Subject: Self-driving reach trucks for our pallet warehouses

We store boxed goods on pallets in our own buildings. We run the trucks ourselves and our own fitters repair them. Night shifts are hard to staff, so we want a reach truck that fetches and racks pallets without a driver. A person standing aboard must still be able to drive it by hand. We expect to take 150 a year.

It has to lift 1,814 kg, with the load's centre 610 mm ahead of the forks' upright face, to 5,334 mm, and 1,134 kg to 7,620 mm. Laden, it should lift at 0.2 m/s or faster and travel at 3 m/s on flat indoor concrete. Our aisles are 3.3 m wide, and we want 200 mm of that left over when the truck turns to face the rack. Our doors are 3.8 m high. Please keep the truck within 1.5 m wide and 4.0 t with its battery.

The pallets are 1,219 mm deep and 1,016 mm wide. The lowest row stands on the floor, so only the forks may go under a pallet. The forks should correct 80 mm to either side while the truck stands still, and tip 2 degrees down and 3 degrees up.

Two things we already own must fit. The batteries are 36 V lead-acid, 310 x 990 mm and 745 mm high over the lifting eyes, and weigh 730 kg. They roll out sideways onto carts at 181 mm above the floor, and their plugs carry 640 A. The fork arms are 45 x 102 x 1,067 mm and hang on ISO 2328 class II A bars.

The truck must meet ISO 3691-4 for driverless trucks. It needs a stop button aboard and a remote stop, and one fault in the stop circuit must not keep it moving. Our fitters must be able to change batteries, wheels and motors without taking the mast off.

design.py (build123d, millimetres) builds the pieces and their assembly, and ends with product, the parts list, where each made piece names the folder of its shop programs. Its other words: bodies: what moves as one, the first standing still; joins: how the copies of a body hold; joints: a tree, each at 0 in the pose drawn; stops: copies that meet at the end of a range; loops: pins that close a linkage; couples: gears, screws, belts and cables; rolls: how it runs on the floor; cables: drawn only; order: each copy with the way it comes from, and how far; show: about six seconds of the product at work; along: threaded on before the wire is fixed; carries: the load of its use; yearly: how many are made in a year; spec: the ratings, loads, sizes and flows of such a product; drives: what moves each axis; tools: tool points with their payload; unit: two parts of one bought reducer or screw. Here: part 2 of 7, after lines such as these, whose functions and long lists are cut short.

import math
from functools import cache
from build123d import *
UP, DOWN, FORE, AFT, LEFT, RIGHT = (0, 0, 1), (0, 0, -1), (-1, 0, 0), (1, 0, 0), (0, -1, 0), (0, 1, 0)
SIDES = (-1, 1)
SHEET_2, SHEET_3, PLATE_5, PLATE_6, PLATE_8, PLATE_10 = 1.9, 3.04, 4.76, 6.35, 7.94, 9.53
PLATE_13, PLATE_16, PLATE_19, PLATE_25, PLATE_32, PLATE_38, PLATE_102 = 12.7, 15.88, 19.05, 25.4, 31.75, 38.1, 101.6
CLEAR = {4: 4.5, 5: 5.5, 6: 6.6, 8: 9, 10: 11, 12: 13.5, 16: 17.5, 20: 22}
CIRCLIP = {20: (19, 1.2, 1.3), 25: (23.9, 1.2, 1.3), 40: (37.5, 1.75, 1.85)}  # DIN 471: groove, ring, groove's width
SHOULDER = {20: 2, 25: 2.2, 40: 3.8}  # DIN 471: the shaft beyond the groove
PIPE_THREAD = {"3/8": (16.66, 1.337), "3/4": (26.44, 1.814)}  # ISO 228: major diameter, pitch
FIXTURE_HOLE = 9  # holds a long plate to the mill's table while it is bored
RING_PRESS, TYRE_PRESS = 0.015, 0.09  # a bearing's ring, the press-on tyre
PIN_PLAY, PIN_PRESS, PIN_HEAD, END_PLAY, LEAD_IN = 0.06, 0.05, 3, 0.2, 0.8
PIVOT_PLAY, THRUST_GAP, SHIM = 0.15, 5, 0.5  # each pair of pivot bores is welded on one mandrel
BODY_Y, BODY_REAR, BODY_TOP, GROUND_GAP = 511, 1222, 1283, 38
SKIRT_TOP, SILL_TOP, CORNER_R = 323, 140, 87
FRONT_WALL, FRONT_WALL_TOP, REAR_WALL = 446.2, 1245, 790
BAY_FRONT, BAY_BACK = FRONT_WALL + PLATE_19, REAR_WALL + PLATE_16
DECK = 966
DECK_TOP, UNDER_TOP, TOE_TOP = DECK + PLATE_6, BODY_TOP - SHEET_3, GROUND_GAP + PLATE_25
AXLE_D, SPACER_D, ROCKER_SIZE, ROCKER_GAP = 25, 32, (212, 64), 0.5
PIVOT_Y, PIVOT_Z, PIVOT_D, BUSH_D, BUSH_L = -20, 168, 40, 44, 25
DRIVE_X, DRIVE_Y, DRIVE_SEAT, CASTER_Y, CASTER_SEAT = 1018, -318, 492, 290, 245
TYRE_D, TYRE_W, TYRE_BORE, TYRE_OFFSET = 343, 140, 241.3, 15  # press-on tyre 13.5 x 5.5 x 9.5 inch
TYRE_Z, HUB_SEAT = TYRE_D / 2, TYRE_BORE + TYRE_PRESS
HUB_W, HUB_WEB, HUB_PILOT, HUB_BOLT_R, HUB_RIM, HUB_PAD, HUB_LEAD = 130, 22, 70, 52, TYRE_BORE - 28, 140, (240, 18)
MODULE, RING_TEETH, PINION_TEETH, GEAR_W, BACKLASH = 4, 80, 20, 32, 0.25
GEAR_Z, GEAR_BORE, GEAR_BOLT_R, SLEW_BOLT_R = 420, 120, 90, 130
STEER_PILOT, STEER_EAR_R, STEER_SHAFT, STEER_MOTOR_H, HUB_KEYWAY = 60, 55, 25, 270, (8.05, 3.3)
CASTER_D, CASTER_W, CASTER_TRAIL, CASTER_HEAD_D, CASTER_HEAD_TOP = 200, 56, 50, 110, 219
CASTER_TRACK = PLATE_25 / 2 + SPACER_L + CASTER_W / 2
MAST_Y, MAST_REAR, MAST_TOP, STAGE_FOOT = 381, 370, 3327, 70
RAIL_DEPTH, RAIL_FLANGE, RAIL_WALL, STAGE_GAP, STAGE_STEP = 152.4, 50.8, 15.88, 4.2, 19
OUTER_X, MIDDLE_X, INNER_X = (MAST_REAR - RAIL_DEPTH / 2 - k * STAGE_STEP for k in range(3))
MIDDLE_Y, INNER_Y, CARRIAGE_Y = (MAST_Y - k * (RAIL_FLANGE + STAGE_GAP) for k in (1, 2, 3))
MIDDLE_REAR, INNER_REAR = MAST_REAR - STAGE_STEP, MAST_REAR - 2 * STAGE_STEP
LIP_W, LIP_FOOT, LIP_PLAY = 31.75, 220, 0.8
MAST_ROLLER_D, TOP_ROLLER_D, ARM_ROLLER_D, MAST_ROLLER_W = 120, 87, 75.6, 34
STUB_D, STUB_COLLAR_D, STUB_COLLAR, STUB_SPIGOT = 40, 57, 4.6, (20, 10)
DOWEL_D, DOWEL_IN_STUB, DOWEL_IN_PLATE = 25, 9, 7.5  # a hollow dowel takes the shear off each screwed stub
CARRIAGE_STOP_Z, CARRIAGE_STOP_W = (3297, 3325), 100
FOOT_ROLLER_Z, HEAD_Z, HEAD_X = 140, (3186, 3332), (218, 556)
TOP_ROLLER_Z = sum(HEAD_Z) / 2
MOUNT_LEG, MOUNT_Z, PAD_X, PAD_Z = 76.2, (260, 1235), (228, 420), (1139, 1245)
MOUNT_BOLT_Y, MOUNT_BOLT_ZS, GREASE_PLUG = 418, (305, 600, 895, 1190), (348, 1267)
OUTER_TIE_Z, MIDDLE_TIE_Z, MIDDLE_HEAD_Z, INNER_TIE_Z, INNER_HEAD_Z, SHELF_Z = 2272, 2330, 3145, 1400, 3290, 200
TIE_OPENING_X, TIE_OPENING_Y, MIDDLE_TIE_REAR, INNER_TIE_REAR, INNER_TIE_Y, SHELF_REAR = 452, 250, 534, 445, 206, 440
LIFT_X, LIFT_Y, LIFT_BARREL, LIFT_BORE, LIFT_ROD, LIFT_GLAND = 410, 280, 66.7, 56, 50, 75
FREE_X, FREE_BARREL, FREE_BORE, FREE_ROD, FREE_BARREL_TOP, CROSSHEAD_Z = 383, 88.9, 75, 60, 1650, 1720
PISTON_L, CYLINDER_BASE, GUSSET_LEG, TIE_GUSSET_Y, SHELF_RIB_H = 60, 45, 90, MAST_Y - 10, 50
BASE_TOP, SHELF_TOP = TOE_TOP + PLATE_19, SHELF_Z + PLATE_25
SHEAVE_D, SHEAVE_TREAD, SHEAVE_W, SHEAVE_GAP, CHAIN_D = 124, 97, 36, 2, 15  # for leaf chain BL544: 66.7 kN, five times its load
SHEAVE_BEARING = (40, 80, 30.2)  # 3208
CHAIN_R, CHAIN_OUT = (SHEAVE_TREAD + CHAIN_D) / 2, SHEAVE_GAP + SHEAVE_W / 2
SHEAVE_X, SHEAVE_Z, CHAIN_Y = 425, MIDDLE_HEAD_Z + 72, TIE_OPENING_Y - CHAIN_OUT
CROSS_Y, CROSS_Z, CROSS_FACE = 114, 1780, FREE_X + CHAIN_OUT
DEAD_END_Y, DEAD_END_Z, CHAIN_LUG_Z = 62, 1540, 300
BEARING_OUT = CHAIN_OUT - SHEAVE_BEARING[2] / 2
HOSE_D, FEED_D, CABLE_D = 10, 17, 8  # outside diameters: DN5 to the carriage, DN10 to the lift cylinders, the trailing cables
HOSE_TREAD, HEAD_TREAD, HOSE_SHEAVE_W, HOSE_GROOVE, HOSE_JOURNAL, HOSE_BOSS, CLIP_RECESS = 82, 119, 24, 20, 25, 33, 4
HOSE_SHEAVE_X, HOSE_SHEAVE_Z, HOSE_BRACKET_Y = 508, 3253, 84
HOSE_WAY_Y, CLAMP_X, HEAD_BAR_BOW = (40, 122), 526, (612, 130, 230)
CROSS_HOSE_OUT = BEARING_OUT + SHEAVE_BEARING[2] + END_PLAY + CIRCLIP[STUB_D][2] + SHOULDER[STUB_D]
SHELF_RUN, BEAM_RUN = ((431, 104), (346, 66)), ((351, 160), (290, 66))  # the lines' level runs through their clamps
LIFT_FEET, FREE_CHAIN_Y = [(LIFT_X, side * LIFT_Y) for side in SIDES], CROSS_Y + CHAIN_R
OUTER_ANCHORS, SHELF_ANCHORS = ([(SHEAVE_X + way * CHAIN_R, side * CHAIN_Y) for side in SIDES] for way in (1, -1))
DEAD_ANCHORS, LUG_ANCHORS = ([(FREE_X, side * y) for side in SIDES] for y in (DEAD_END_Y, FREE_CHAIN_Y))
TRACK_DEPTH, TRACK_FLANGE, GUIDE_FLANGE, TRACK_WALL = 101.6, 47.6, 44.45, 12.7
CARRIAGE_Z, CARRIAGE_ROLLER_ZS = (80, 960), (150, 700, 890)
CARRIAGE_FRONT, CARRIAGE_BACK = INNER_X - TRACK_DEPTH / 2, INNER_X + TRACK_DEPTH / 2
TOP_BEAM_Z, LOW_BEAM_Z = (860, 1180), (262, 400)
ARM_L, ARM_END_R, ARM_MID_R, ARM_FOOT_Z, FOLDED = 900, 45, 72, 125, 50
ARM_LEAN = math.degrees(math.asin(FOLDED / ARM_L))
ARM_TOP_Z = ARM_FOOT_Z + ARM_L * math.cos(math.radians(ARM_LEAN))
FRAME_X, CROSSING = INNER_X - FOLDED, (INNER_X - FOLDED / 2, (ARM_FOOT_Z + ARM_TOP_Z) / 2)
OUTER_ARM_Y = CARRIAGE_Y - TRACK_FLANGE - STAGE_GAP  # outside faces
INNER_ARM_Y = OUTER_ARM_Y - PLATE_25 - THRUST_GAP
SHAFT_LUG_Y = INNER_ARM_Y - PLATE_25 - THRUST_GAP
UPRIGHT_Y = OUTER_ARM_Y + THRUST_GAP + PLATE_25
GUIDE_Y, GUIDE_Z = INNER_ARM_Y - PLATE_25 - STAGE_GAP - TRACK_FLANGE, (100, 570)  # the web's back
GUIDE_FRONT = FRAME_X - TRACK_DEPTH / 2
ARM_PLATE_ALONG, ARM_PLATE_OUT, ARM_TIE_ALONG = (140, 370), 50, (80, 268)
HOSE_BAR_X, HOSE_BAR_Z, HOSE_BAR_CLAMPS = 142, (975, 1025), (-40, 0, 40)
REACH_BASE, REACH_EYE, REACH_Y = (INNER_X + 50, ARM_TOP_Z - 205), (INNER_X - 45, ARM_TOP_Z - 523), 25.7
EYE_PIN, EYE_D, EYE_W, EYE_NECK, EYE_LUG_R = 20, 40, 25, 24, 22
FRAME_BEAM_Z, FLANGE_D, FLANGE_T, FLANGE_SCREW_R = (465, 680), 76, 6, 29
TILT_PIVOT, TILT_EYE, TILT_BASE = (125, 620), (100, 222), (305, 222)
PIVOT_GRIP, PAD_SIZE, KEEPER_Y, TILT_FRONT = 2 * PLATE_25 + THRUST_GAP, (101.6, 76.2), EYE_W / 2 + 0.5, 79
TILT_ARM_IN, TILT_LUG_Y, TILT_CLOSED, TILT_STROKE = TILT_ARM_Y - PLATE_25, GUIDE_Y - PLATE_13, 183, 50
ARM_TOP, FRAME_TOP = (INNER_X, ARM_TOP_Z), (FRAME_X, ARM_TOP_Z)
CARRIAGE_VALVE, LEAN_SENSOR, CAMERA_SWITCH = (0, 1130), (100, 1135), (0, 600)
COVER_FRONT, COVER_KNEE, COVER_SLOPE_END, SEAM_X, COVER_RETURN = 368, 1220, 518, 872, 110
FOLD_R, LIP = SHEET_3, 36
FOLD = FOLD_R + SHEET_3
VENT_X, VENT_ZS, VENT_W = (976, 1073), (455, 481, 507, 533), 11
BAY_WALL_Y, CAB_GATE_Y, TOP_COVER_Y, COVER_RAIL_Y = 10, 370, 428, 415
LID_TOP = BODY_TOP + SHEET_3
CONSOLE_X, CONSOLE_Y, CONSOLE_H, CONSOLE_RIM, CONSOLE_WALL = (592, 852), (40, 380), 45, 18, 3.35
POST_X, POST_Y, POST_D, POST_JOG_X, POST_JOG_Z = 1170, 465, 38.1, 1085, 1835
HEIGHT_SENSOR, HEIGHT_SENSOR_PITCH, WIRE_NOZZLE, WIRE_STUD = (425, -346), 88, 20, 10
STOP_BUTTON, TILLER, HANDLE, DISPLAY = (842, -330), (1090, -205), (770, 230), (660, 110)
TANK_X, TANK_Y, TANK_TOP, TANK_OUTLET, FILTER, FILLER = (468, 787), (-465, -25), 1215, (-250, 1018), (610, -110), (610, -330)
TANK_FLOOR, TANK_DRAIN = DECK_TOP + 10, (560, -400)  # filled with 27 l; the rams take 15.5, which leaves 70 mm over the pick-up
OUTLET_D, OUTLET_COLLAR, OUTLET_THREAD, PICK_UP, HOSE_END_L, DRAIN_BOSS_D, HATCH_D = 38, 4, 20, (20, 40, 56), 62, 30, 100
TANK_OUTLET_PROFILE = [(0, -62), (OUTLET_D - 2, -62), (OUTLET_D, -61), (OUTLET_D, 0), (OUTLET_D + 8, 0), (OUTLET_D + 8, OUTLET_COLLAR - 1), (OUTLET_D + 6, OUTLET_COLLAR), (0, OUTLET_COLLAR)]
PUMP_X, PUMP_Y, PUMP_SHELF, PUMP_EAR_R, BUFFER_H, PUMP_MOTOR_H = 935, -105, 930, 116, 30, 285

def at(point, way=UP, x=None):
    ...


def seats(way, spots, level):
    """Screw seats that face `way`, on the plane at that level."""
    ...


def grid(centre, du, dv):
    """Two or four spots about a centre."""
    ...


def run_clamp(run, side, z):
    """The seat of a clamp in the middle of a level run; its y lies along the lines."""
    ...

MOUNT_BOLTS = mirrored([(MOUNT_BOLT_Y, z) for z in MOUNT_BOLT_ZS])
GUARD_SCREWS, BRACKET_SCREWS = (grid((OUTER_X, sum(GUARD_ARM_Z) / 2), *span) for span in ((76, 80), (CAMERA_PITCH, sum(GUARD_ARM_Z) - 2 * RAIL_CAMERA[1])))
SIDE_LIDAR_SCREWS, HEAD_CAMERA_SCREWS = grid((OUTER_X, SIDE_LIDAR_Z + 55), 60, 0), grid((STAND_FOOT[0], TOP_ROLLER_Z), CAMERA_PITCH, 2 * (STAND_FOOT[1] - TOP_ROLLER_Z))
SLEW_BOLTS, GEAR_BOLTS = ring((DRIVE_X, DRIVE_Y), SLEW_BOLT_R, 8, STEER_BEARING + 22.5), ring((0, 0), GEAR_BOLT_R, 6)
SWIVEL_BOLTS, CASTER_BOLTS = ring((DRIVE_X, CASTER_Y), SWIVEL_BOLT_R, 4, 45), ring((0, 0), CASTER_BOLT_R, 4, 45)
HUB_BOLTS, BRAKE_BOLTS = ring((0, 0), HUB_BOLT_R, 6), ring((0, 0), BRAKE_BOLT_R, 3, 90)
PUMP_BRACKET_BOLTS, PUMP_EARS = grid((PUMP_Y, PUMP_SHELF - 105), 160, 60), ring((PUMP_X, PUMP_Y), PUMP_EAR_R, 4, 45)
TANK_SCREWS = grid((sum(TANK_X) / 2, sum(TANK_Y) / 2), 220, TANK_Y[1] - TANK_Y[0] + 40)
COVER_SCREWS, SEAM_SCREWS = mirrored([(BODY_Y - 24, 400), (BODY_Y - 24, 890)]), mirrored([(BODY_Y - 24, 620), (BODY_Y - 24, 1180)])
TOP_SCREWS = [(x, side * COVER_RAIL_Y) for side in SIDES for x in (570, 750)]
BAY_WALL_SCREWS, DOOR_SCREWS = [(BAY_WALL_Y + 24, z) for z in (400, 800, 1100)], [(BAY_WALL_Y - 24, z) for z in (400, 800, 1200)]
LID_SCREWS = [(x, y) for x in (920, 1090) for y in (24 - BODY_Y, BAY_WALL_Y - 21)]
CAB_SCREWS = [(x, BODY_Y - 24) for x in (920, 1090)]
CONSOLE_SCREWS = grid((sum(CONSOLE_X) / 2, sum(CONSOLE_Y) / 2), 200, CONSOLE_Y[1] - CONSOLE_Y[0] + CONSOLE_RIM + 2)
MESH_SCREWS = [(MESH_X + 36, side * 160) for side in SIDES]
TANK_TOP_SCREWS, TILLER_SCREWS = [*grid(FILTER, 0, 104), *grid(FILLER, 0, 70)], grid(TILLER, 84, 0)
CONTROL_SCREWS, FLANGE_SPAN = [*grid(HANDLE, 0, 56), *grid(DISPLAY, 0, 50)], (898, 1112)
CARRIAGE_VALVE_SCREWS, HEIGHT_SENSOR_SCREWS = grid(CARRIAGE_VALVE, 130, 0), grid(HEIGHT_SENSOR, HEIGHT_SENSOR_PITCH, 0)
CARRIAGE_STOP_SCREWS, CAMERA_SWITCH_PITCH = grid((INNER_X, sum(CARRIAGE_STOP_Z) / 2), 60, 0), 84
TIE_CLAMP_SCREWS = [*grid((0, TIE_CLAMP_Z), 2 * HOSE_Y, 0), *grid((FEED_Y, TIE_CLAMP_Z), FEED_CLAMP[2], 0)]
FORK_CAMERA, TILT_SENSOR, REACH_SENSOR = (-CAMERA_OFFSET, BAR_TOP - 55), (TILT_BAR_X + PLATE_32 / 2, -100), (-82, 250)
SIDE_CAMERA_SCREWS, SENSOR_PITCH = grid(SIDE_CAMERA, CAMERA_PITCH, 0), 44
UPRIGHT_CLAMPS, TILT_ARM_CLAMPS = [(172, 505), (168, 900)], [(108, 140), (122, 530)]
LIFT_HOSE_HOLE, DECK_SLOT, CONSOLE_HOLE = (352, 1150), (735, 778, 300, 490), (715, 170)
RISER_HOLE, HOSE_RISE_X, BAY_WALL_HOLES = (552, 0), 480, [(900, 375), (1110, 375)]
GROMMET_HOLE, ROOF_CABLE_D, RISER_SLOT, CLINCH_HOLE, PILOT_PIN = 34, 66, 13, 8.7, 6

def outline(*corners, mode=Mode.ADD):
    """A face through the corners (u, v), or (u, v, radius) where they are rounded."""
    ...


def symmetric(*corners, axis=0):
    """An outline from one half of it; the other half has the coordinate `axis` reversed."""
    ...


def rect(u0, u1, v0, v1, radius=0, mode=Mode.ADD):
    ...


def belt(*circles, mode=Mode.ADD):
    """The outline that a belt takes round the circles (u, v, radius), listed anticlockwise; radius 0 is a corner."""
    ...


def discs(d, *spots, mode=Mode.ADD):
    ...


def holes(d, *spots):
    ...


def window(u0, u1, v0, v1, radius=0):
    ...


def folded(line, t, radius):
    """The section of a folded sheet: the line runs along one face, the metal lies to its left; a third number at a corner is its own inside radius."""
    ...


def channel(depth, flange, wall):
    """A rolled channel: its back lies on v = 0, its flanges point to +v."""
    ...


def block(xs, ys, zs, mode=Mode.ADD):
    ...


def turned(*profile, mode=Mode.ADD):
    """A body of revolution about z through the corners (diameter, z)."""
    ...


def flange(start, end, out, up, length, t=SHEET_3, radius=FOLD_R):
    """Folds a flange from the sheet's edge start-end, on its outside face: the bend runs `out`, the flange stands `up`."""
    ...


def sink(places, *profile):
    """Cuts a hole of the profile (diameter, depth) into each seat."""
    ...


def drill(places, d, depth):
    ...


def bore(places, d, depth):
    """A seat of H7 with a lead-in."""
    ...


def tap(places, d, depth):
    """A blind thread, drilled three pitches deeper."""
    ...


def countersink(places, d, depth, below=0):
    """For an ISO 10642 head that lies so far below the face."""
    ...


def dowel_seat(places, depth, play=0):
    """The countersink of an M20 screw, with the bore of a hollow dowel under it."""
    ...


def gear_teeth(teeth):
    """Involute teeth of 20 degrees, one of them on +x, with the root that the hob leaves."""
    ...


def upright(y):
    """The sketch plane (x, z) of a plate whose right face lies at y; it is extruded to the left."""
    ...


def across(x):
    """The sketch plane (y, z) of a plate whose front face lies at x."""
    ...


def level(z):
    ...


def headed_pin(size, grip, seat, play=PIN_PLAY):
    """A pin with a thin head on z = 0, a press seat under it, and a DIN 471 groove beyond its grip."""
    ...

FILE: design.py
def make_caster_head():
    with BuildPart() as head:
        with BuildSketch(level(CASTER_HEAD_TOP)):
            Circle(CASTER_HEAD_D / 2)
            holes(10, *CASTER_BOLTS)
        extrude(amount=-PLATE_16)
    return head.part


def make_caster_stem():
    top = CASTER_HEAD_TOP - PLATE_16
    with BuildPart() as stem:
        with BuildSketch(upright(PLATE_25 / 2)):
            belt((CASTER_TRAIL, CASTER_D / 2, 32), (46, top, 0), (-46, top, 0))
            holes(AXLE_D, (CASTER_TRAIL, CASTER_D / 2))
        extrude(amount=PLATE_25)
    return stem.part


def make_caster_axle():
    return double_pin(AXLE_D, CASTER_TRACK + CASTER_W / 2)


def make_ring_gear():
    with BuildPart() as gear:
        with BuildSketch():
            gear_teeth(RING_TEETH)
            holes(CLEAR[10], *GEAR_BOLTS)
        extrude(amount=GEAR_W)
        bore([at((0, 0, GEAR_W))], GEAR_BORE, GEAR_W)
    return gear.part


def make_steering_pinion():
    with BuildPart() as pinion:
        with BuildSketch():
            gear_teeth(PINION_TEETH)
            holes(STEER_SHAFT, (0, 0))
            window(0, STEER_SHAFT / 2 + HUB_KEYWAY[1], -HUB_KEYWAY[0] / 2, HUB_KEYWAY[0] / 2)  # DIN 6885 keyway
        extrude(amount=GEAR_W)
    return pinion.part


def hub_web(side, stock=0):
    """The cast face of one side of the hub, from its pad to its rim, with the stock that is turned off them."""
    pad, end, draft = (HUB_WEB, TYRE_OFFSET + HUB_W / 2, 0.7) if side > 0 else (0, TYRE_OFFSET - HUB_W / 2, 0.08)
    web = pad - side * 3
    return [(HUB_PAD - 2 * stock, pad + side * stock), (HUB_PAD + 6, web), (HUB_RIM - draft * abs(end - web), web, 6), (HUB_RIM + draft * stock, end + side * stock)]


def make_wheel_hub():
    """The gearbox's flange bears on z = 0; the rim takes a press-on tyre of 9.5 inch bore."""
    inboard, outboard = TYRE_OFFSET - HUB_W / 2, TYRE_OFFSET + HUB_W / 2
    with BuildPart() as hub:
        turned((HUB_PILOT + 2, 0), *hub_web(-1), (TYRE_BORE - 4, inboard), (HUB_SEAT, inboard + 2), (HUB_SEAT, outboard - HUB_LEAD[1] - 2),
               (HUB_LEAD[0], outboard - HUB_LEAD[1]), (HUB_LEAD[0], outboard - 2), (HUB_LEAD[0] - 4, outboard), *reversed(hub_web(1)), (HUB_PILOT, HUB_WEB), (HUB_PILOT, 1))
        drill(seats(UP, HUB_BOLTS, HUB_WEB), CLEAR[12], HUB_WEB)
    return hub.part


# ---- Tank and pump bracket ----


def make_tank_trough():
    (x0, x1), low = TANK_X, TANK_FLOOR
    with BuildPart() as trough:
        with BuildSketch(upright(TANK_Y[1] - SHEET_3)):
            folded([(x0 + 4, TANK_TOP), (x0 + 4, low), (x1 - 4, low), (x1 - 4, TANK_TOP)], SHEET_3, FOLD_R)
        extrude(amount=TANK_Y[1] - TANK_Y[0] - 2 * SHEET_3)
        drill([at((x1 - 4, *TANK_OUTLET), AFT)], OUTLET_D + 0.3, SHEET_3)
        drill([at((*TANK_DRAIN, low), DOWN)], DRAIN_BOSS_D - 5.7, SHEET_3)
    return trough.part


def make_tank_end():
    with BuildPart() as end:
        with BuildSketch(across(TANK_X[0])):
            folded([(TANK_Y[0] - 32, DECK_TOP), (TANK_Y[0] + SHEET_3, DECK_TOP), (TANK_Y[0] + SHEET_3, TANK_TOP)], SHEET_3, FOLD_R)
        extrude(amount=TANK_X[1] - TANK_X[0])
        drill(seats(DOWN, TANK_SCREWS, DECK_TOP), CLEAR[6], SHEET_3)
    return end.part


def make_tank_baffle():
    """Keeps the returning oil from the outlet; it passes by the cut corners."""
    x0, x1, low = TANK_X[0] + 4 + SHEET_3, TANK_X[1] - 4 - SHEET_3, TANK_FLOOR + SHEET_3
    with BuildPart() as baffle:
        with BuildSketch(upright((TANK_OUTLET[0] + FILTER[1]) / 2 - 10)):
            outline((x0, low + 45), (x0 + 45, low), (x1 - 45, low), (x1, low + 45), (x1, TANK_TOP - 45), (x0, TANK_TOP - 45))
        extrude(amount=SHEET_3)
    return baffle.part


def make_tank_top():
    with BuildPart() as top:
        with BuildSketch(level(TANK_TOP)):
            rect(*TANK_X, TANK_Y[0] - 4, TANK_Y[1] + 4, 4)
            holes(68, FILTER)
            holes(42, FILLER)
            holes(6, *TANK_TOP_SCREWS)
        extrude(amount=PLATE_6)
    return top.part


def make_tank_outlet():
    """A G3/4 port to ISO 1179; its closed end stands in the tank and draws through a hole that faces the floor."""
    (inlet, along, length), (thread, pitch) = PICK_UP, PIPE_THREAD["3/4"]
    core = round(thread - pitch, 1)
    with BuildPart() as boss:
        turned(*TANK_OUTLET_PROFILE)
        sink([Pos(0, 0, OUTLET_COLLAR)], (thread, 0), (thread, OUTLET_THREAD), (core, OUTLET_THREAD), (core, length), (0, length + 0.3 * core))
        drill([at((OUTLET_D / 2, 0, -along), AFT)], inlet, OUTLET_D / 2)
    return boss.part


def make_drain_boss():
    """A G3/8 port, level with the tank's floor."""
    d, thread = DRAIN_BOSS_D, PIPE_THREAD["3/8"][0]
    with BuildPart() as boss:
        turned((thread, -SHEET_3), (d - 6, -SHEET_3), (d - 6, 0), (d, 0), (d, 8), (d - 2, 9), (thread, 9))
    return boss.part


def make_pump_bracket():
    with BuildPart() as bracket:
        with BuildSketch(upright(PUMP_Y + 105)):
            folded([(PUMP_X + 108, PUMP_SHELF), (BAY_BACK, PUMP_SHELF), (BAY_BACK, PUMP_SHELF - 160)], PLATE_10, 14)
        extrude(amount=210)
        drill([at((PUMP_X, PUMP_Y, PUMP_SHELF))], 136, PLATE_10)
        drill(seats(UP, PUMP_EARS, PUMP_SHELF), 8, PLATE_10)
        drill(seats(FORE, PUMP_BRACKET_BOLTS, BAY_BACK), CLEAR[10], PLATE_10)
    return bracket.part


# ---- Covers ----


def side_cover(seam_hole):
    slope = math.atan2(BODY_TOP - COVER_KNEE, COVER_SLOPE_END - COVER_FRONT)
    front, rear, leg, top = COVER_FRONT + FOLD, SEAM_X - FOLD, BAY_BACK + FOLD, BODY_TOP - FOLD
    knee = Vector(front, -BODY_Y, COVER_KNEE + FOLD * (math.tan(slope) - 1 / math.cos(slope)))
    shoulder = Vector(COVER_SLOPE_END + FOLD * math.tan(slope / 2), -BODY_Y, top)
    uphill = (shoulder - knee).normalized()
    with BuildPart() as cover:
        with BuildSketch(upright(-BODY_Y)):
            outline((front, DECK), (leg, DECK), (leg, SKIRT_TOP), (rear, SKIRT_TOP), (rear, top), (shoulder.X, top), (knee.X, knee.Z))
        extrude(amount=-SHEET_3)
        flange((front, -BODY_Y, DECK), knee - Vector(0, 0, 0.5), FORE, RIGHT, COVER_RETURN - 4)
        flange(knee + uphill * 0.5, shoulder - uphill * 0.5, (-uphill.Z, 0, uphill.X), RIGHT, COVER_RETURN - 4)
        flange(shoulder + Vector(0.5, 0, 0), (rear - 0.5, -BODY_Y, top), UP, RIGHT, COVER_RETURN)
        flange((rear, -BODY_Y, SKIRT_TOP), (rear, -BODY_Y, top - 0.5), AFT, RIGHT, LIP)
        flange((leg, -BODY_Y, SKIRT_TOP), (leg, -BODY_Y, DECK - 5), FORE, RIGHT, LIP)
        drill(seats(UP, TOP_SCREWS, BODY_TOP), CLEAR[6], SHEET_3)
        drill(seats(FORE, COVER_SCREWS, BAY_BACK), CLEAR[6], SHEET_3)
        drill(seats(AFT, SEAM_SCREWS, SEAM_X), seam_hole, SHEET_3)
    return cover.part


def make_left_cover():
    """The motor door hangs on the two pins in its seam."""
    return side_cover(PILOT_PIN)


def make_right_cover():
    with BuildPart() as cover:
        add(side_cover(CLINCH_HOLE))
        mirror(about=Plane.XZ, mode=Mode.REPLACE)
    return cover.part


def corner_panel(side, end_y, edges):
    """A rear corner from the seam round to end_y, with a flange along each of the edges (z, outward)."""
    line = [(SEAM_X, side * (BODY_Y - LIP)), (SEAM_X, side * BODY_Y), (BODY_REAR, side * BODY_Y, CORNER_R - SHEET_3), (BODY_REAR, end_y)]
    x0, x1 = FLANGE_SPAN
    with BuildSketch(level(SKIRT_TOP)) as plan:
        folded(line[::-side], SHEET_3, FOLD_R)
    extrude(plan.sketch, amount=BODY_TOP - SKIRT_TOP)
    for z, out in edges:
        root = z - out[2] * FOLD
        block((x0 - 4, x1 + 4), (side * BODY_Y, side * (BODY_Y - SHEET_3)), (root, z), Mode.SUBTRACT)
        flange((x0, side * BODY_Y, root), (x1, side * BODY_Y, root), out, (0, -side, 0), LIP)
    drill(seats(FORE, SEAM_SCREWS, SEAM_X), CLEAR[6], SHEET_3)


def make_motor_door():
    with BuildPart() as door:
        corner_panel(-1, BAY_WALL_Y - 3, [(BODY_TOP, UP)])
        with BuildSketch(upright(-BODY_Y)):
            with Locations(*[(sum(VENT_X) / 2, z) for z in VENT_ZS]):
                SlotOverall(VENT_X[1] - VENT_X[0], VENT_W)
        extrude(amount=-SHEET_3, mode=Mode.SUBTRACT)
        with BuildSketch(across(BODY_REAR)):  # the warm air's way out
            with Locations(*[(DRIVE_Y + 90, z + 600) for z in VENT_ZS]):
                SlotOverall(2 * (VENT_X[1] - VENT_X[0]), VENT_W)
        extrude(amount=-SHEET_3, mode=Mode.SUBTRACT)
        drill(seats(AFT, DOOR_SCREWS, BODY_REAR), CLEAR[6], SHEET_3)
        drill(seats(UP, LID_SCREWS, BODY_TOP), CLINCH_HOLE, SHEET_3)
    return door.part


def make_cab_wall():
    with BuildPart() as wall:
        corner_panel(1, CAB_GATE_Y, [(BODY_TOP, UP), (SKIRT_TOP, DOWN)])
        drill(seats(DOWN, CAB_SCREWS, SKIRT_TOP), CLEAR[6], SHEET_3)
    return wall.part


def make_bay_wall():
    rear, face, (x0, x1) = BODY_REAR - 2 * SHEET_3, BAY_WALL_Y + SHEET_3, FLANGE_SPAN
    with BuildPart() as wall:
        with BuildSketch(level(SKIRT_TOP)):
            folded([(BAY_BACK, BAY_WALL_Y + LIP), (BAY_BACK, BAY_WALL_Y), (rear, BAY_WALL_Y), (rear, BAY_WALL_Y - LIP)], SHEET_3, FOLD_R)
        extrude(amount=BODY_TOP - SKIRT_TOP)
        block((x0 - 4, x1 + 4), (BAY_WALL_Y, face), (BODY_TOP - FOLD, BODY_TOP), Mode.SUBTRACT)
        flange((x0, face, BODY_TOP - FOLD), (x1, face, BODY_TOP - FOLD), UP, LEFT, LIP)
        drill(seats(FORE, BAY_WALL_SCREWS, BAY_BACK), CLEAR[6], SHEET_3)
        drill(seats(FORE, DOOR_SCREWS, rear), CLINCH_HOLE, SHEET_3)
        drill(seats(UP, LID_SCREWS, BODY_TOP), CLINCH_HOLE, SHEET_3)
        drill(seats(RIGHT, BAY_WALL_HOLES, face), GROMMET_HOLE, SHEET_3)
    return wall.part


def make_motor_lid():
    left, right = FOLD - BODY_Y, BAY_WALL_Y + SHEET_3
    with BuildPart() as lid:
        with BuildSketch(level(BODY_TOP)):
            outline((SEAM_X + 2, left, 3), (BODY_REAR, left, CORNER_R - FOLD), (BODY_REAR, right, 3), (SEAM_X + 2, right, 3))
            belt((POST_X, -POST_Y, POST_D / 2 + 1), (POST_X + 50, -POST_Y - 50, POST_D / 2 + 1), mode=Mode.SUBTRACT)  # open to the corner, so the lid comes off past the post
            holes(52, TILLER)
            holes(CLEAR[6], *LID_SCREWS)
            holes(CLINCH_HOLE, *TILLER_SCREWS)
        extrude(amount=SHEET_3)
    return lid.part


def make_top_cover():
    fall = (BODY_TOP - COVER_KNEE) / (COVER_SLOPE_END - COVER_FRONT)
    front = FRONT_WALL + 4
    with BuildPart() as cover:
        with BuildSketch(upright(TOP_COVER_Y)):
            folded([(front, BODY_TOP - fall * (COVER_SLOPE_END - front)), (COVER_SLOPE_END, BODY_TOP), (SEAM_X - 2, BODY_TOP)], SHEET_3, FOLD_R)
        extrude(amount=2 * TOP_COVER_Y)
        with BuildSketch(level(BODY_TOP)):
            discs(CLEAR[6], *TOP_SCREWS)
            discs(CLINCH_HOLE, *CONSOLE_SCREWS, *MESH_SCREWS)
            discs(22.3, STOP_BUTTON)
            discs(GROMMET_HOLE, RISER_HOLE)
            discs(HATCH_D, FILTER, FILLER)
            discs(60, CONSOLE_HOLE)
        extrude(amount=SHEET_3, mode=Mode.SUBTRACT)
        with BuildSketch(level(COVER_KNEE)):  # the cover draws off the cables and the hoses to the rear
            rect(FRONT_WALL, RISER_HOLE[0], -RISER_SLOT / 2, RISER_SLOT / 2)
        extrude(amount=LID_TOP - COVER_KNEE, mode=Mode.SUBTRACT)
        with BuildSketch(Plane((HOSE_RISE_X, sum(HOSE_WAY_Y) / 2, BODY_TOP - fall * (COVER_SLOPE_END - HOSE_RISE_X)), x_dir=(1, 0, fall), z_dir=(-fall, 0, 1))):
            rect(-50, 20, (HOSE_WAY_Y[0] - HOSE_WAY_Y[1]) / 2, (HOSE_WAY_Y[1] - HOSE_WAY_Y[0]) / 2, 5)
        extrude(amount=SHEET_3, mode=Mode.SUBTRACT)
    return cover.part


def console_form(wall):
    """The console's forming tool on its base, grown by the wall."""
    (x0, x1), (y0, y1), draft = CONSOLE_X, CONSOLE_Y, 18
    grow = wall * math.tan(math.radians(45 - draft / 2))
    with BuildPart() as form:
        block((x0 - 60, x1 + 60), (y0 - 60, y1 + 60), (-20, wall))
        with BuildSketch(level(wall)):
            rect(x0 + 8 - grow, x1 - 8 + grow, y0 + 8 - grow, y1 - 8 + grow, 50 + grow)
        extrude(amount=CONSOLE_H - CONSOLE_WALL, taper=draft)
        fillet(form.edges().group_by(Axis.Z)[-1], 14 + wall)
        fillet(form.faces().filter_by(Plane.XY).sort_by(Axis.Z)[1].inner_wires()[0].edges(), 8 - wall)
    return form.part


def make_console():
    (x0, x1), (y0, y1), rim = CONSOLE_X, CONSOLE_Y, CONSOLE_RIM
    with BuildPart() as console:
        with BuildSketch():
            rect(x0 - rim, x1 + rim, y0 - rim, y1 + rim)
        extrude(amount=CONSOLE_H + 5)
        add(console_form(CONSOLE_WALL), mode=Mode.INTERSECT)
        add(console_form(0), mode=Mode.SUBTRACT)
        drill(seats(UP, CONSOLE_SCREWS, CONSOLE_WALL), CLEAR[6], CONSOLE_WALL)
        drill(seats(UP, CONTROL_SCREWS, CONSOLE_H), CLEAR[6], CONSOLE_WALL)
        drill(seats(UP, (HANDLE, DISPLAY), CONSOLE_H), 16, CONSOLE_WALL)
    return console.part


# ---- Mast ----


def mast_rail(x, y, foot):
    with BuildSketch(level(foot)) as section:
        with Locations((x, -y)):
            add(channel(RAIL_DEPTH, RAIL_FLANGE, RAIL_WALL))
    extrude(section.sketch, amount=MAST_TOP - foot)


def make_outer_rail():
    with BuildPart() as rail:
        mast_rail(OUTER_X, MAST_Y, TOE_TOP)
        drill(seats(LEFT, GUARD_SCREWS, -MAST_Y), 12, RAIL_WALL)
        drill(seats(LEFT, [*SIDE_LIDAR_SCREWS, GREASE_PLUG], -MAST_Y), 8, RAIL_WALL)
        drill([at((OUTER_X, -MAST_Y, TOP_ROLLER_Z), LEFT)], DOWEL_D, RAIL_WALL)
    return rail.part


def foot_roller_holes(x, y):
    """One for each hand of the rail."""
    drill(seats(LEFT, grid((x, FOOT_ROLLER_Z), 2 * STAGE_STEP, 0), -y), STUB_SPIGOT[0], RAIL_WALL)


def make_middle_rail():
    with BuildPart() as rail:
        mast_rail(MIDDLE_X, MIDDLE_Y, STAGE_FOOT)
        foot_roller_holes(MIDDLE_X, MIDDLE_Y)
        dowel_seat([at((MIDDLE_X, -MIDDLE_Y, TOP_ROLLER_Z), LEFT)], RAIL_WALL)
    return rail.part


def make_inner_rail():
    with BuildPart() as rail:
        mast_rail(INNER_X, INNER_Y, STAGE_FOOT)
        foot_roller_holes(INNER_X, INNER_Y)
        countersink(seats(LEFT, CARRIAGE_STOP_SCREWS, -INNER_Y), 10, RAIL_WALL)
    return rail.part


def make_carriage_stop():
    """Shuts the inner rail over the carriage's top roller."""
    with BuildPart() as stop:
        with BuildSketch(upright(RAIL_WALL + PLATE_25 - INNER_Y)):
            rect(INNER_X - CARRIAGE_STOP_W / 2, INNER_X + CARRIAGE_STOP_W / 2, *CARRIAGE_STOP_Z)
            holes(10, *CARRIAGE_STOP_SCREWS)
        extrude(amount=PLATE_25)
    return stop.part


def make_rail_lip():
    """The track of the top roller of the stage outside it."""
    # The rolled section's second flange, welded through from both sides with the rails clamped back to back
    rear = MAST_REAR - RAIL_WALL - LIP_PLAY
    with BuildPart() as lip:
        with BuildSketch(level(LIP_FOOT)):
            rect(rear - PLATE_16, rear, -MIDDLE_Y - LIP_W, -MIDDLE_Y)
        extrude(amount=MAST_TOP - LIP_FOOT)
    return lip.part


def roller_seat():
    d, end = STUB_D + 0.01, STUB_COLLAR + MAST_ROLLER_W - 2  # k6
    return (STUB_COLLAR_D, 0), (STUB_COLLAR_D, STUB_COLLAR), (d, STUB_COLLAR), (d, end - 1), (d - 2, end)


def screwed_stub(*corners):
    """Tapped M20, with the hollow dowel's seat in its foot."""
    with BuildPart() as part:
        turned((20, DOWEL_IN_STUB), (DOWEL_D, DOWEL_IN_STUB), (DOWEL_D, 0), *corners, (20, corners[-1][1]))
    return part.part


def make_roller_stub():
    """Its spigot places it in a drilled hole for welding."""
    d, length, corners = STUB_SPIGOT[0] - 0.1, STUB_SPIGOT[1], roller_seat()
    with BuildPart() as part:
        turned((0, -length), (d - 2, -length), (d, 1 - length), (d, 0), *corners, (0, corners[-1][1]))
    return part.part


def make_top_stub():
    return screwed_stub(*roller_seat())


def make_stub_dowel():
    """Pressed through the plate into the stub; the screw's head lies clear in its mouth."""
    d, hole = DOWEL_D + PIN_PRESS, 20.3
    with BuildPart() as dowel:
        turned((hole, -DOWEL_IN_STUB), (d - 1, -DOWEL_IN_STUB), (d, 0.5 - DOWEL_IN_STUB), (d, DOWEL_IN_PLATE), (hole + 3.6, DOWEL_IN_PLATE), (hole, DOWEL_IN_PLATE - 1.8))
    return dowel.part


def make_base_tie():
    with BuildPart() as tie:
        with BuildSketch(level(TOE_TOP)):
            rect(MAST_REAR, FRONT_WALL, -MAST_Y, MAST_Y)
        extrude(amount=PLATE_19)
        countersink(seats(DOWN, LIFT_FEET, TOE_TOP), 20, PLATE_19)
    return tie.part


def make_mount_angle():
    heel = PLATE_13 - MAST_Y
    with BuildPart() as angle:
        with BuildSketch(level(MOUNT_Z[0])):
            rect(MAST_REAR, FRONT_WALL, heel - MOUNT_LEG, heel)
            window(MAST_REAR, FRONT_WALL - PLATE_13, heel - MOUNT_LEG, -MAST_Y)
        extrude(amount=MOUNT_Z[1] - MOUNT_Z[0])
        drill(seats(AFT, MOUNT_BOLTS, FRONT_WALL), CLEAR[16], PLATE_13)
    return angle.part


def make_mast_pad():
    with BuildPart() as pad:
        with BuildSketch(upright(-MAST_Y)):
            rect(*PAD_X, *PAD_Z, 10)
        extrude(amount=PLATE_19)
    return pad.part


def make_outer_tie():
    with BuildPart() as tie:
        with BuildSketch(level(OUTER_TIE_Z)):
            symmetric((TIE_OPENING_X, -TIE_OPENING_Y - 2, 8), (MAST_REAR, -TIE_OPENING_Y - 2), (MAST_REAR, -MAST_Y), (TIE_OPENING_X + 20, -MAST_Y, 30), (HEAD_X[1], -LIFT_Y, 30),
                      (HEAD_X[1], -HOSE_WAY_Y[1], 5), (CLAMP_X, -HOSE_WAY_Y[1], 4), axis=1)
            holes(LIFT_BARREL + 0.6, *LIFT_FEET)
            holes(CLEAR[16], *OUTER_ANCHORS)
            holes(16, HEIGHT_SENSOR)
        extrude(amount=PLATE_25)
        tap(seats(DOWN, MESH_SCREWS, OUTER_TIE_Z) + seats(AFT, TIE_CLAMP_SCREWS, CLAMP_X), 6, 15)
        tap(seats(DOWN, HEIGHT_SENSOR_SCREWS, OUTER_TIE_Z), 4, 10)
    return tie.part


def make_tie_gusset():
    """Stands on the outer tie and takes the main chains' pull into the rail."""
    top = OUTER_TIE_Z + PLATE_25
    with BuildPart() as gusset:
        with BuildSketch(upright(PLATE_6 - TIE_GUSSET_Y)):
            outline((MAST_REAR, top), (MAST_REAR + GUSSET_LEG, top), (MAST_REAR + GUSSET_LEG, top + 15), (MAST_REAR + 15, top + GUSSET_LEG), (MAST_REAR, top + GUSSET_LEG))
        extrude(amount=PLATE_6)
    return gusset.part


def make_head_side():
    with BuildPart() as side:
        with BuildSketch(upright(-MAST_Y)):
            rect(*HEAD_X, *HEAD_Z, 12)
        extrude(amount=PLATE_19)
        dowel_seat([at((OUTER_X, -MAST_Y - PLATE_19, TOP_ROLLER_Z), LEFT)], PLATE_19, 0.5)
        drill(seats(LEFT, HEAD_CAMERA_SCREWS, -MAST_Y - PLATE_19), 4, PLATE_19)
    return side.part


def make_head_bar():
    """Bowed round the hose sheaves."""
    rear, flat, knee = HEAD_BAR_BOW
    with BuildPart() as bar:
        with BuildSketch(level(HEAD_Z[0] + 12)):
            folded([(HEAD_X[1], -MAST_Y), (HEAD_X[1], -knee), (rear, -flat), (rear, flat), (HEAD_X[1], knee), (HEAD_X[1], MAST_Y)], PLATE_19, 25)
        extrude(amount=HEAD_Z[1] - HEAD_Z[0] - 24)
    return bar.part


def make_middle_foot_tie():
    with BuildPart() as tie:
        with BuildSketch(across(MIDDLE_REAR)):
            rect(-MIDDLE_Y, MIDDLE_Y, BASE_TOP + 3, SHELF_Z - 48)
        extrude(amount=PLATE_16)
    return tie.part


def middle_tie(z, hole):
    """Reaches round the lift cylinders and the inner stage, with notches for the chains and the hoses."""
    root, wing, notch = MIDDLE_Y - RAIL_FLANGE, TIE_GUSSET_Y - 14, SHEAVE_X + CHAIN_R + 16
    with BuildPart() as tie:
        with BuildSketch(level(z)):
            symmetric((TIE_OPENING_X, 2 * CHAIN_OUT + 2 - TIE_OPENING_Y), (notch, 2 * CHAIN_OUT + 2 - TIE_OPENING_Y, 8), (notch, -TIE_OPENING_Y, 8), (MAST_REAR + 4, -TIE_OPENING_Y), (MIDDLE_REAR, -root),
                      (MIDDLE_REAR, -MIDDLE_Y), (MAST_REAR + 4, -MIDDLE_Y), (MAST_REAR + 4, -wing, 8), (TIE_OPENING_X + 15, -wing, 30), (MIDDLE_TIE_REAR, -LIFT_Y, 30),
                      (MIDDLE_TIE_REAR, -HOSE_WAY_Y[1]), (CLAMP_X - 6, -HOSE_WAY_Y[1], 5), axis=1)
            holes(hole, *LIFT_FEET)
        extrude(amount=PLATE_25)
    return tie.part

def make_middle_tie():
    with BuildPart() as tie:
        add(middle_tie(MIDDLE_TIE_Z, LIFT_GLAND + 4))
        tap(seats(DOWN, [HEIGHT_SENSOR], MIDDLE_TIE_Z), 4, 10)
    return tie.part


def make_middle_head_tie():
    return middle_tie(MIDDLE_HEAD_Z, CLEAR[16])


def make_sheave_bracket():
    foot = MIDDLE_HEAD_Z + PLATE_25
    with BuildPart() as bracket:
        with BuildSketch(upright(-TIE_OPENING_Y)):
            belt((SHEAVE_X, SHEAVE_Z, 44), (SHEAVE_X - 48, foot, 0), (SHEAVE_X + 48, foot, 0))
        extrude(amount=PLATE_16)
        dowel_seat([at((SHEAVE_X, -TIE_OPENING_Y - PLATE_16, SHEAVE_Z), LEFT)], PLATE_16)
    return bracket.part


def make_hose_bracket():
    foot = MIDDLE_HEAD_Z + PLATE_25
    with BuildPart() as bracket:
        with BuildSketch(upright(PLATE_13 - HOSE_BRACKET_Y)):
            belt((HOSE_SHEAVE_X, HOSE_SHEAVE_Z, 27), (TIE_OPENING_X + 4, foot, 0), (CLAMP_X - 10, foot, 0))
            holes(HOSE_BOSS + 0.3, (HOSE_SHEAVE_X, HOSE_SHEAVE_Z))
        extrude(amount=PLATE_13)
    return bracket.part


def journal(size, start, length):
    """The corners of a journal with a DIN 471 groove at its end."""
    d, (groove, _, width), end = size - PIN_PLAY / 2, CIRCLIP[size], start + length + END_PLAY
    tip = end + width + SHOULDER[size]
    return [(d, start), (d, end), (groove, end), (groove, end + width), (d, end + width), (d, tip - 0.55), (d - 1.1, tip)]


def make_sheave_stub():
    return screwed_stub((STUB_D + 8, 0), (STUB_D + 8, BEARING_OUT), *journal(STUB_D, BEARING_OUT, SHEAVE_BEARING[2]))


def hose_journal():
    """From the middle of the bracket that its boss is welded into."""
    shoulder = PLATE_13 / 2 + SHEAVE_GAP
    corners = [(HOSE_BOSS, shoulder), *journal(HOSE_JOURNAL, shoulder, HOSE_SHEAVE_W)]
    return [*corners, (0, corners[-1][1])]


def make_hose_stub():
    with BuildPart() as stub:
        turned((0, -PLATE_13 / 2), (HOSE_BOSS - 3, -PLATE_13 / 2), (HOSE_BOSS, 1.5 - PLATE_13 / 2), *hose_journal())
    return stub.part


def make_twin_stub():
    with BuildPart() as stub:
        turned(*[(d, -z) for d, z in reversed(hose_journal())], *hose_journal())
    return stub.part


def make_crosshead_stub():
    """Its spigot is welded into the plate, whose face is z = 0."""
    d, corners = STUB_D, [*journal(STUB_D, BEARING_OUT, SHEAVE_BEARING[2]), *journal(HOSE_JOURNAL, CROSS_HOSE_OUT, HOSE_SHEAVE_W - CLIP_RECESS)]
    with BuildPart() as stub:
        turned((0, -PLATE_19), (d - 3, -PLATE_19), (d, 1.5 - PLATE_19), (d, 0), (d + 8, 0), (d + 8, BEARING_OUT), *corners, (0, corners[-1][1]))
    return stub.part


def make_chain_sheave():
    """The bearing is pressed in against the shoulder at z = 0."""
    seat, shoulder, cheek = SHEAVE_BEARING[1] - RING_PRESS, BEARING_OUT - SHEAVE_GAP, 5.5
    with BuildPart() as sheave:
        turned((seat - 8, 0), (SHEAVE_D - 2, 0), (SHEAVE_D, 1), (SHEAVE_D, cheek), (SHEAVE_TREAD, cheek), (SHEAVE_TREAD, SHEAVE_W - cheek), (SHEAVE_D, SHEAVE_W - cheek), (SHEAVE_D, SHEAVE_W - 1),
               (SHEAVE_D - 2, SHEAVE_W), (seat + 2, SHEAVE_W), (seat, SHEAVE_W - 1), (seat, shoulder), (seat - 8, shoulder))
    return sheave.part


def hose_sheave(tread, rim, *hub):
    """Its cheeks stand higher than the lines that it carries."""
    hole, cheek, width = HOSE_JOURNAL + 0.15, (HOSE_SHEAVE_W - HOSE_GROOVE) / 2, HOSE_SHEAVE_W
    with BuildPart() as sheave:
        turned((hole, 0), (rim, 0), (rim, cheek), (tread, cheek), (tread, width - cheek), (rim, width - cheek), (rim, width), *hub, (hole, hub[-1][1] if hub else width))
    return sheave.part


def make_hose_sheave():
    """Its circlip lies in a recess, clear of the passing carriage."""
    return hose_sheave(HOSE_TREAD, HOSE_TREAD + 3 * HOSE_D, (44, HOSE_SHEAVE_W), (44, HOSE_SHEAVE_W - CLIP_RECESS))


def make_head_sheave():
    return hose_sheave(HEAD_TREAD, HEAD_TREAD + 2 * FEED_D + 5)


def inner_tie(width, rear):
    """Bridges the inner rails, behind the carriage and inside the middle stage."""
    root = INNER_Y - RAIL_FLANGE
    symmetric((INNER_REAR + 4, 4 - root), (INNER_REAR, -root), (INNER_REAR, -INNER_Y), (INNER_REAR + 15, -INNER_Y), (INNER_REAR + 15, -width, 6), (rear, -width, 30), axis=1)


def make_cylinder_shelf():
    with BuildPart() as shelf:
        with BuildSketch(level(SHELF_Z)):
            inner_tie(TIE_OPENING_Y - 3, SHELF_REAR)
            holes(CLEAR[16], *SHELF_ANCHORS)
            holes(LIFT_GLAND + 8, *LIFT_FEET)
        extrude(amount=PLATE_25)
        tap([run_clamp(SHELF_RUN, side, SHELF_TOP) for side in SIDES], 6, 15)
        countersink([at((FREE_X, 0, SHELF_Z), DOWN)], 20, PLATE_25)
    return shelf.part


def make_shelf_rib():
    """Under the shelf, it carries the free lift cylinder out to the main chains."""
    with BuildPart() as rib:
        with BuildSketch(across(FREE_X + 24)):
            symmetric((10 - CHAIN_Y, SHELF_Z), (10 - CHAIN_Y, SHELF_Z - 15), (-CHAIN_Y / 2, SHELF_Z - SHELF_RIB_H, 60))
        extrude(amount=PLATE_16)
    return rib.part


def inner_bridge(z, collar):
    with BuildPart() as tie:
        with BuildSketch(level(z)):
            inner_tie(INNER_TIE_Y, INNER_TIE_REAR)
            for side in SIDES:  # the ways of the chain lug, of the lines to the carriage, and of the head sheaves
                window(INNER_REAR - 10, FREE_X + 24, side * (FREE_CHAIN_Y - 19), side * (FREE_CHAIN_Y + 19), 3)
                window(INNER_REAR - 10, FREE_X - 16, side * (DEAD_END_Y - 8), side * FREE_CHAIN_Y, 6)
                window(CROSS_FACE + PLATE_19, TIE_OPENING_X, *(side * y for y in HOSE_WAY_Y), 5)
            if collar:
                holes(FREE_BARREL + 0.6, (FREE_X, 0))
                window(INNER_REAR, FREE_X, -20, 20)
            else:  # the head sheaves slide off their journals here
                window(CROSS_FACE + PLATE_19, TIE_OPENING_X + 10, -HOSE_WAY_Y[1] - HOSE_SHEAVE_W, HOSE_WAY_Y[1] + HOSE_SHEAVE_W, 10)
        extrude(amount=PLATE_25)
    return tie.part


def make_inner_tie():
    return inner_bridge(INNER_TIE_Z, True)


def make_inner_head_tie():
    return inner_bridge(INNER_HEAD_Z, False)


def make_crosshead_plate():
    with BuildPart() as plate:
        with BuildSketch(across(CROSS_FACE)):
            belt((CROSS_Y, CROSS_Z, 36), (-CROSS_Y, CROSS_Z, 36), (-42, CROSSHEAD_Z, 0), (42, CROSSHEAD_Z, 0))
            holes(STUB_D + 0.3, *grid((0, CROSS_Z), 2 * CROSS_Y, 0))
        extrude(amount=PLATE_19)
    return plate.part


def make_crosshead_cap():
    with BuildPart() as cap:
        with BuildSketch(level(CROSSHEAD_Z)):
            symmetric((FREE_X - FREE_ROD / 2, -36, 20), (CROSS_FACE, -36), axis=1)
            holes(CLEAR[16], (FREE_X, 0))
        extrude(amount=PLATE_25)
    return cap.part


# ---- Carriage and pantograph ----


def on_arm(along, out):
    """The point (x, z) that lies so far down the inner arm, and so far in front of its centre line."""
    sin, cos = math.sin(math.radians(ARM_LEAN)), math.cos(math.radians(ARM_LEAN))
    return ARM_TOP[0] - along * sin - out * cos, ARM_TOP[1] - along * cos + out * sin


def arm_plate_seat(y, along):
    """A place on the arm plate's back; its x runs up the arm."""
    (x, z), (x_back, z_back), (x_up, z_up) = (on_arm(along - a, ARM_PLATE_OUT - PLATE_19 - b) for a, b in ((0, 0), (0, 1), (1, 0)))
    return at((x, y, z), (x_back - x, 0, z_back - z), (x_up - x, 0, z_up - z))


def flange_screws(pivot):
    return grid(pivot, 0, 2 * FLANGE_SCREW_R)


def track(x, y, zs, turn, flange):
    with BuildSketch(level(zs[0])) as section:
        with Locations(Location((x, -y, 0), turn)):
            add(channel(TRACK_DEPTH, flange, TRACK_WALL))
    extrude(section.sketch, amount=zs[1] - zs[0])


def make_carriage_side():
    with BuildPart() as side:
        track(INNER_X, CARRIAGE_Y, CARRIAGE_Z, 0, TRACK_FLANGE)
        drill(seats(LEFT, [(INNER_X, z) for z in CARRIAGE_ROLLER_ZS], -CARRIAGE_Y), STUB_SPIGOT[0], TRACK_WALL)
    return side.part


def make_top_beam():
    with BuildPart() as beam:
        with BuildSketch(across(CARRIAGE_BACK)):
            symmetric((-CARRIAGE_Y, TOP_BEAM_Z[0]), (-CARRIAGE_Y, CARRIAGE_Z[1] + 20, 20), (-SHAFT_LUG_Y - 20, TOP_BEAM_Z[1], 20))
            holes(8, *CARRIAGE_VALVE_SCREWS)
        extrude(amount=PLATE_25)
        tap(seats(FORE, grid(LEAN_SENSOR, 0, SENSOR_PITCH), CARRIAGE_BACK), 4, 10)
    return beam.part


def make_low_beam():
    """Its arch clears the tilt cylinder; its ears back the flanges where the arms' rollers bear at full reach."""
    low, high = LOW_BEAM_Z
    with BuildPart() as beam:
        with BuildSketch(across(CARRIAGE_BACK)):
            symmetric((-GUIDE_Y - 6, low + 60, 15), (-GUIDE_Y - 6, low), (-CARRIAGE_Y, low), (-CARRIAGE_Y, high + 60), (TRACK_FLANGE - CARRIAGE_Y, high + 60, 6), (TRACK_FLANGE - CARRIAGE_Y, high, 6))
        extrude(amount=PLATE_25)
        tap([run_clamp(BEAM_RUN, side, high) for side in SIDES], 6, 15)
    return beam.part


def make_chain_lug():
    """Welded down the low beam's whole height; its gussets reach to the anchor and to the nut."""
    (low, high), seat, knee = LOW_BEAM_Z, CHAIN_LUG_Z + PLATE_32, FREE_X - 18
    with BuildPart() as lug:
        with BuildSketch(upright(PLATE_32 / 2 - FREE_CHAIN_Y)):
            outline((INNER_REAR, low), (INNER_REAR + 6, low), (knee, CHAIN_LUG_Z, 8), (FREE_X + 20, CHAIN_LUG_Z, 4), (FREE_X + 20, seat, 4), (knee, seat, 6), (INNER_REAR + 6, high - 10), (INNER_REAR, high - 10))
        extrude(amount=PLATE_32)
        drill(seats(UP, LUG_ANCHORS[:1], seat), CLEAR[16], PLATE_32)
    return lug.part


def make_pivot_ear():
    with BuildPart() as ear:
        with BuildSketch(upright(PLATE_25 - SHAFT_LUG_Y)):
            belt((*ARM_TOP, ARM_END_R), (CARRIAGE_BACK, ARM_TOP_Z - 75, 0), (CARRIAGE_BACK, ARM_TOP_Z + 75, 0))
        extrude(amount=PLATE_25)
        bore(seats(LEFT, [ARM_TOP], -SHAFT_LUG_Y), PIVOT_D, PLATE_25)
        drill(seats(LEFT, flange_screws(ARM_TOP), -SHAFT_LUG_Y), 6, PLATE_25)
    return ear.part


def make_cylinder_lug():
    (x, z), r, seat = REACH_BASE, EYE_LUG_R, TOP_BEAM_Z[0]
    with BuildPart() as lug:
        with BuildSketch(upright(PLATE_25 / 2)):
            outline((x - r, z - r, r), (x + r, z - r, r), (x + r, seat), (CARRIAGE_BACK, seat), (CARRIAGE_BACK, seat + 80), (x - r, seat + 50, 20))
        extrude(amount=PLATE_25)
        bore(seats(RIGHT, [REACH_BASE], PLATE_25 / 2), EYE_PIN, PLATE_25)
    return lug.part


def double_pin(size, out):
    """Pressed into a 25 mm plate, with a journal and a circlip's groove on each end."""
    half = [(size + PIN_PRESS, PLATE_25 / 2), *journal(size, PLATE_25 / 2, out - PLATE_25 / 2)]
    half.append((0, half[-1][1]))
    with BuildPart() as pin:
        turned(*[(d, -z) for d, z in reversed(half)], *half)
    return pin.part


def make_cylinder_pin():
    return double_pin(EYE_PIN, REACH_Y + EYE_W / 2)


def arm_clamps(top, foot):
    return [((end[0] + CROSSING[0]) / 2, (end[1] + CROSSING[1]) / 2) for end in (top, foot)]


def scissor_arm(top, foot, y, crossing):
    with BuildPart() as arm:
        with BuildSketch(upright(PLATE_25 - y)):
            for end in (top, foot):
                belt((*end, ARM_END_R), (*CROSSING, ARM_MID_R))
            holes(FIXTURE_HOLE, *arm_clamps(top, foot))
            holes(STUB_SPIGOT[0], foot)
        extrude(amount=PLATE_25)
        bore(seats(LEFT, [top], -y), BUSH_D, PLATE_25)
        bore(seats(LEFT, [CROSSING], -y), crossing, PLATE_25)
    return arm.part


def make_inner_arm():
    return scissor_arm(ARM_TOP, (FRAME_X, ARM_FOOT_Z), INNER_ARM_Y, BUSH_D)


def make_outer_arm():
    return scissor_arm(FRAME_TOP, (INNER_X, ARM_FOOT_Z), OUTER_ARM_Y, PIVOT_D)


def make_arm_plate():
    """Drawn flat; it ties the inner arms together."""
    with BuildPart() as plate:
        with BuildSketch():
            rect(-ARM_PLATE_ALONG[1], -ARM_PLATE_ALONG[0], PLATE_25 - INNER_ARM_Y, INNER_ARM_Y - PLATE_25)
        extrude(amount=-PLATE_19)
        tap(seats(UP, grid((-REACH_SENSOR[1], -REACH_SENSOR[0]), SENSOR_PITCH, 0), 0), 4, 10)
    return plate.part


def arm_tie_seat():
    """On the outer arms' front edges, level with their top pivot; its x runs up the arms."""
    lean = math.radians(ARM_LEAN) - math.asin((ARM_MID_R - ARM_END_R) / (ARM_L / 2))
    front = Vector(-math.cos(lean), 0, -math.sin(lean))
    return at(Vector(FRAME_X, 0, ARM_TOP_Z) + front * ARM_END_R, front, (front.Z, 0, -front.X))


def make_arm_tie():
    """Drawn flat; it ties the outer arms together, so that their twists cancel and the bushes stay square."""
    with BuildPart() as tie:
        with BuildSketch():
            rect(-ARM_TIE_ALONG[1], -ARM_TIE_ALONG[0], 6 - OUTER_ARM_Y, OUTER_ARM_Y - 6)
        extrude(amount=PLATE_19)
    return tie.part


def make_rod_lug():
    (x, z), r, end, back = REACH_EYE, EYE_LUG_R, ARM_PLATE_ALONG[1], ARM_PLATE_OUT - 17
    with BuildPart() as lug:
        with BuildSketch(upright(PLATE_25 / 2)):
            outline(on_arm(end - 130, ARM_PLATE_OUT), on_arm(end, ARM_PLATE_OUT), on_arm(end, back - 21), (*on_arm(end + 122, back), 8), (x + r, z + r, 15), (x + r, z - r, r),
                    (x - 2 * r, z - r, r), (*on_arm(end + 90, ARM_MID_R), 40), (*on_arm(end - 80, ARM_MID_R), 40), on_arm(end - 130, ARM_PLATE_OUT + 6))
        extrude(amount=PLATE_25)
        bore(seats(RIGHT, [REACH_EYE], PLATE_25 / 2), EYE_PIN, PLATE_25)
    return lug.part


def make_flanged_pin():
    d = PIVOT_D - PIVOT_PLAY
    with BuildPart() as pin:
        turned((0, FLANGE_T), (FLANGE_D - 2, FLANGE_T), (FLANGE_D, FLANGE_T - 1), (FLANGE_D, 0), (d, 0), (d, 2 - PIVOT_GRIP), (d - 3, 0.5 - PIVOT_GRIP), (0, 0.5 - PIVOT_GRIP))
        drill(seats(UP, grid((0, 0), 2 * FLANGE_SCREW_R, 0), FLANGE_T), CLEAR[6], FLANGE_T)
    return pin.part


def make_crossing_pin():
    return headed_pin(PIVOT_D, PIVOT_GRIP + SHIM, PLATE_25, PIVOT_PLAY)


def make_thrust_washer():
    with BuildPart() as washer:
        with BuildSketch():
            Circle(FLANGE_D / 2)
            holes(PIVOT_D + 0.5, (0, 0))
        extrude(amount=PLATE_5)
    return washer.part


def make_frame_upright():
    """Its rear edge meets the carriage's side when the reach is drawn in, which keeps the tilt arms off the inner rails."""
    front, rear, foot, brow = TILT_PIVOT[0] - 25, CARRIAGE_FRONT, FRAME_BEAM_Z[0], (HOSE_BAR_X - 4, HOSE_BAR_Z[1] + 5, 0)
    with BuildPart() as plate:
        with BuildSketch(upright(PLATE_25 - UPRIGHT_Y)):
            belt((*TILT_PIVOT, 38), (front, foot, 0), (rear, foot, 0), (rear, TILT_PIVOT[1], 0))
            belt((*TILT_PIVOT, 38), (rear, TILT_PIVOT[1], 0), (rear, CARRIAGE_Z[1] + 10, 0), brow)
            belt((*FRAME_TOP, ARM_END_R), brow, (FRAME_X - ARM_END_R, CARRIAGE_Z[1] - 20, 0), (rear, CARRIAGE_Z[1] + 10, 0))
            holes(FIXTURE_HOLE, *UPRIGHT_CLAMPS)
        extrude(amount=PLATE_25)
        bore(seats(LEFT, [FRAME_TOP], -UPRIGHT_Y), PIVOT_D, PLATE_25)
        bore(seats(LEFT, [TILT_PIVOT], -UPRIGHT_Y), BUSH_D, PLATE_25)
        drill(seats(LEFT, flange_screws(FRAME_TOP), -UPRIGHT_Y), 6, PLATE_25)
    return plate.part


def make_frame_beam():
    with BuildPart() as beam:
        with BuildSketch(across(GUIDE_FRONT)):
            rect(PLATE_25 - UPRIGHT_Y, UPRIGHT_Y - PLATE_25, *FRAME_BEAM_Z)
        extrude(amount=-PLATE_38)
        tap(seats(FORE, grid(CAMERA_SWITCH, CAMERA_SWITCH_PITCH, 0), GUIDE_FRONT - PLATE_38), 4, 10)
    return beam.part


def make_hose_bar():
    """Carries the clamps at the foot of the lines' loop."""
    with BuildPart() as bar:
        with BuildSketch(across(HOSE_BAR_X)):
            rect(PLATE_25 - UPRIGHT_Y, UPRIGHT_Y - PLATE_25, *HOSE_BAR_Z)
            holes(6, *[(y, sum(HOSE_BAR_Z) / 2) for y in HOSE_BAR_CLAMPS])
        extrude(amount=PLATE_13)
    return bar.part


def make_frame_guide():
    with BuildPart() as guide:
        track(FRAME_X, GUIDE_Y, GUIDE_Z, 180, GUIDE_FLANGE)
    return guide.part


def make_guide_tie():
    with BuildPart() as tie:
        with BuildSketch(level(GUIDE_Z[0] + 10)):
            rect(GUIDE_FRONT + 6, GUIDE_FRONT + TRACK_DEPTH - 6, -GUIDE_Y, GUIDE_Y)
        extrude(amount=PLATE_25)
    return tie.part


def make_tilt_lug():
    with BuildPart() as lug:
        with BuildSketch(upright(-TILT_LUG_Y)):
            belt((*TILT_BASE, EYE_LUG_R), (GUIDE_FRONT + 15, TILT_BASE[1] + 35, 0), (GUIDE_FRONT + 15, TILT_BASE[1] - 35, 0))
            holes(EYE_PIN, TILT_BASE)
        extrude(amount=PLATE_13)
    return lug.part


def make_tilt_base_pin():
    return headed_pin(EYE_PIN, 2 * GUIDE_Y, PLATE_13)


def make_tilt_rod_pin():
    return headed_pin(EYE_PIN, 2 * (KEEPER_Y + PLATE_19), PLATE_19)
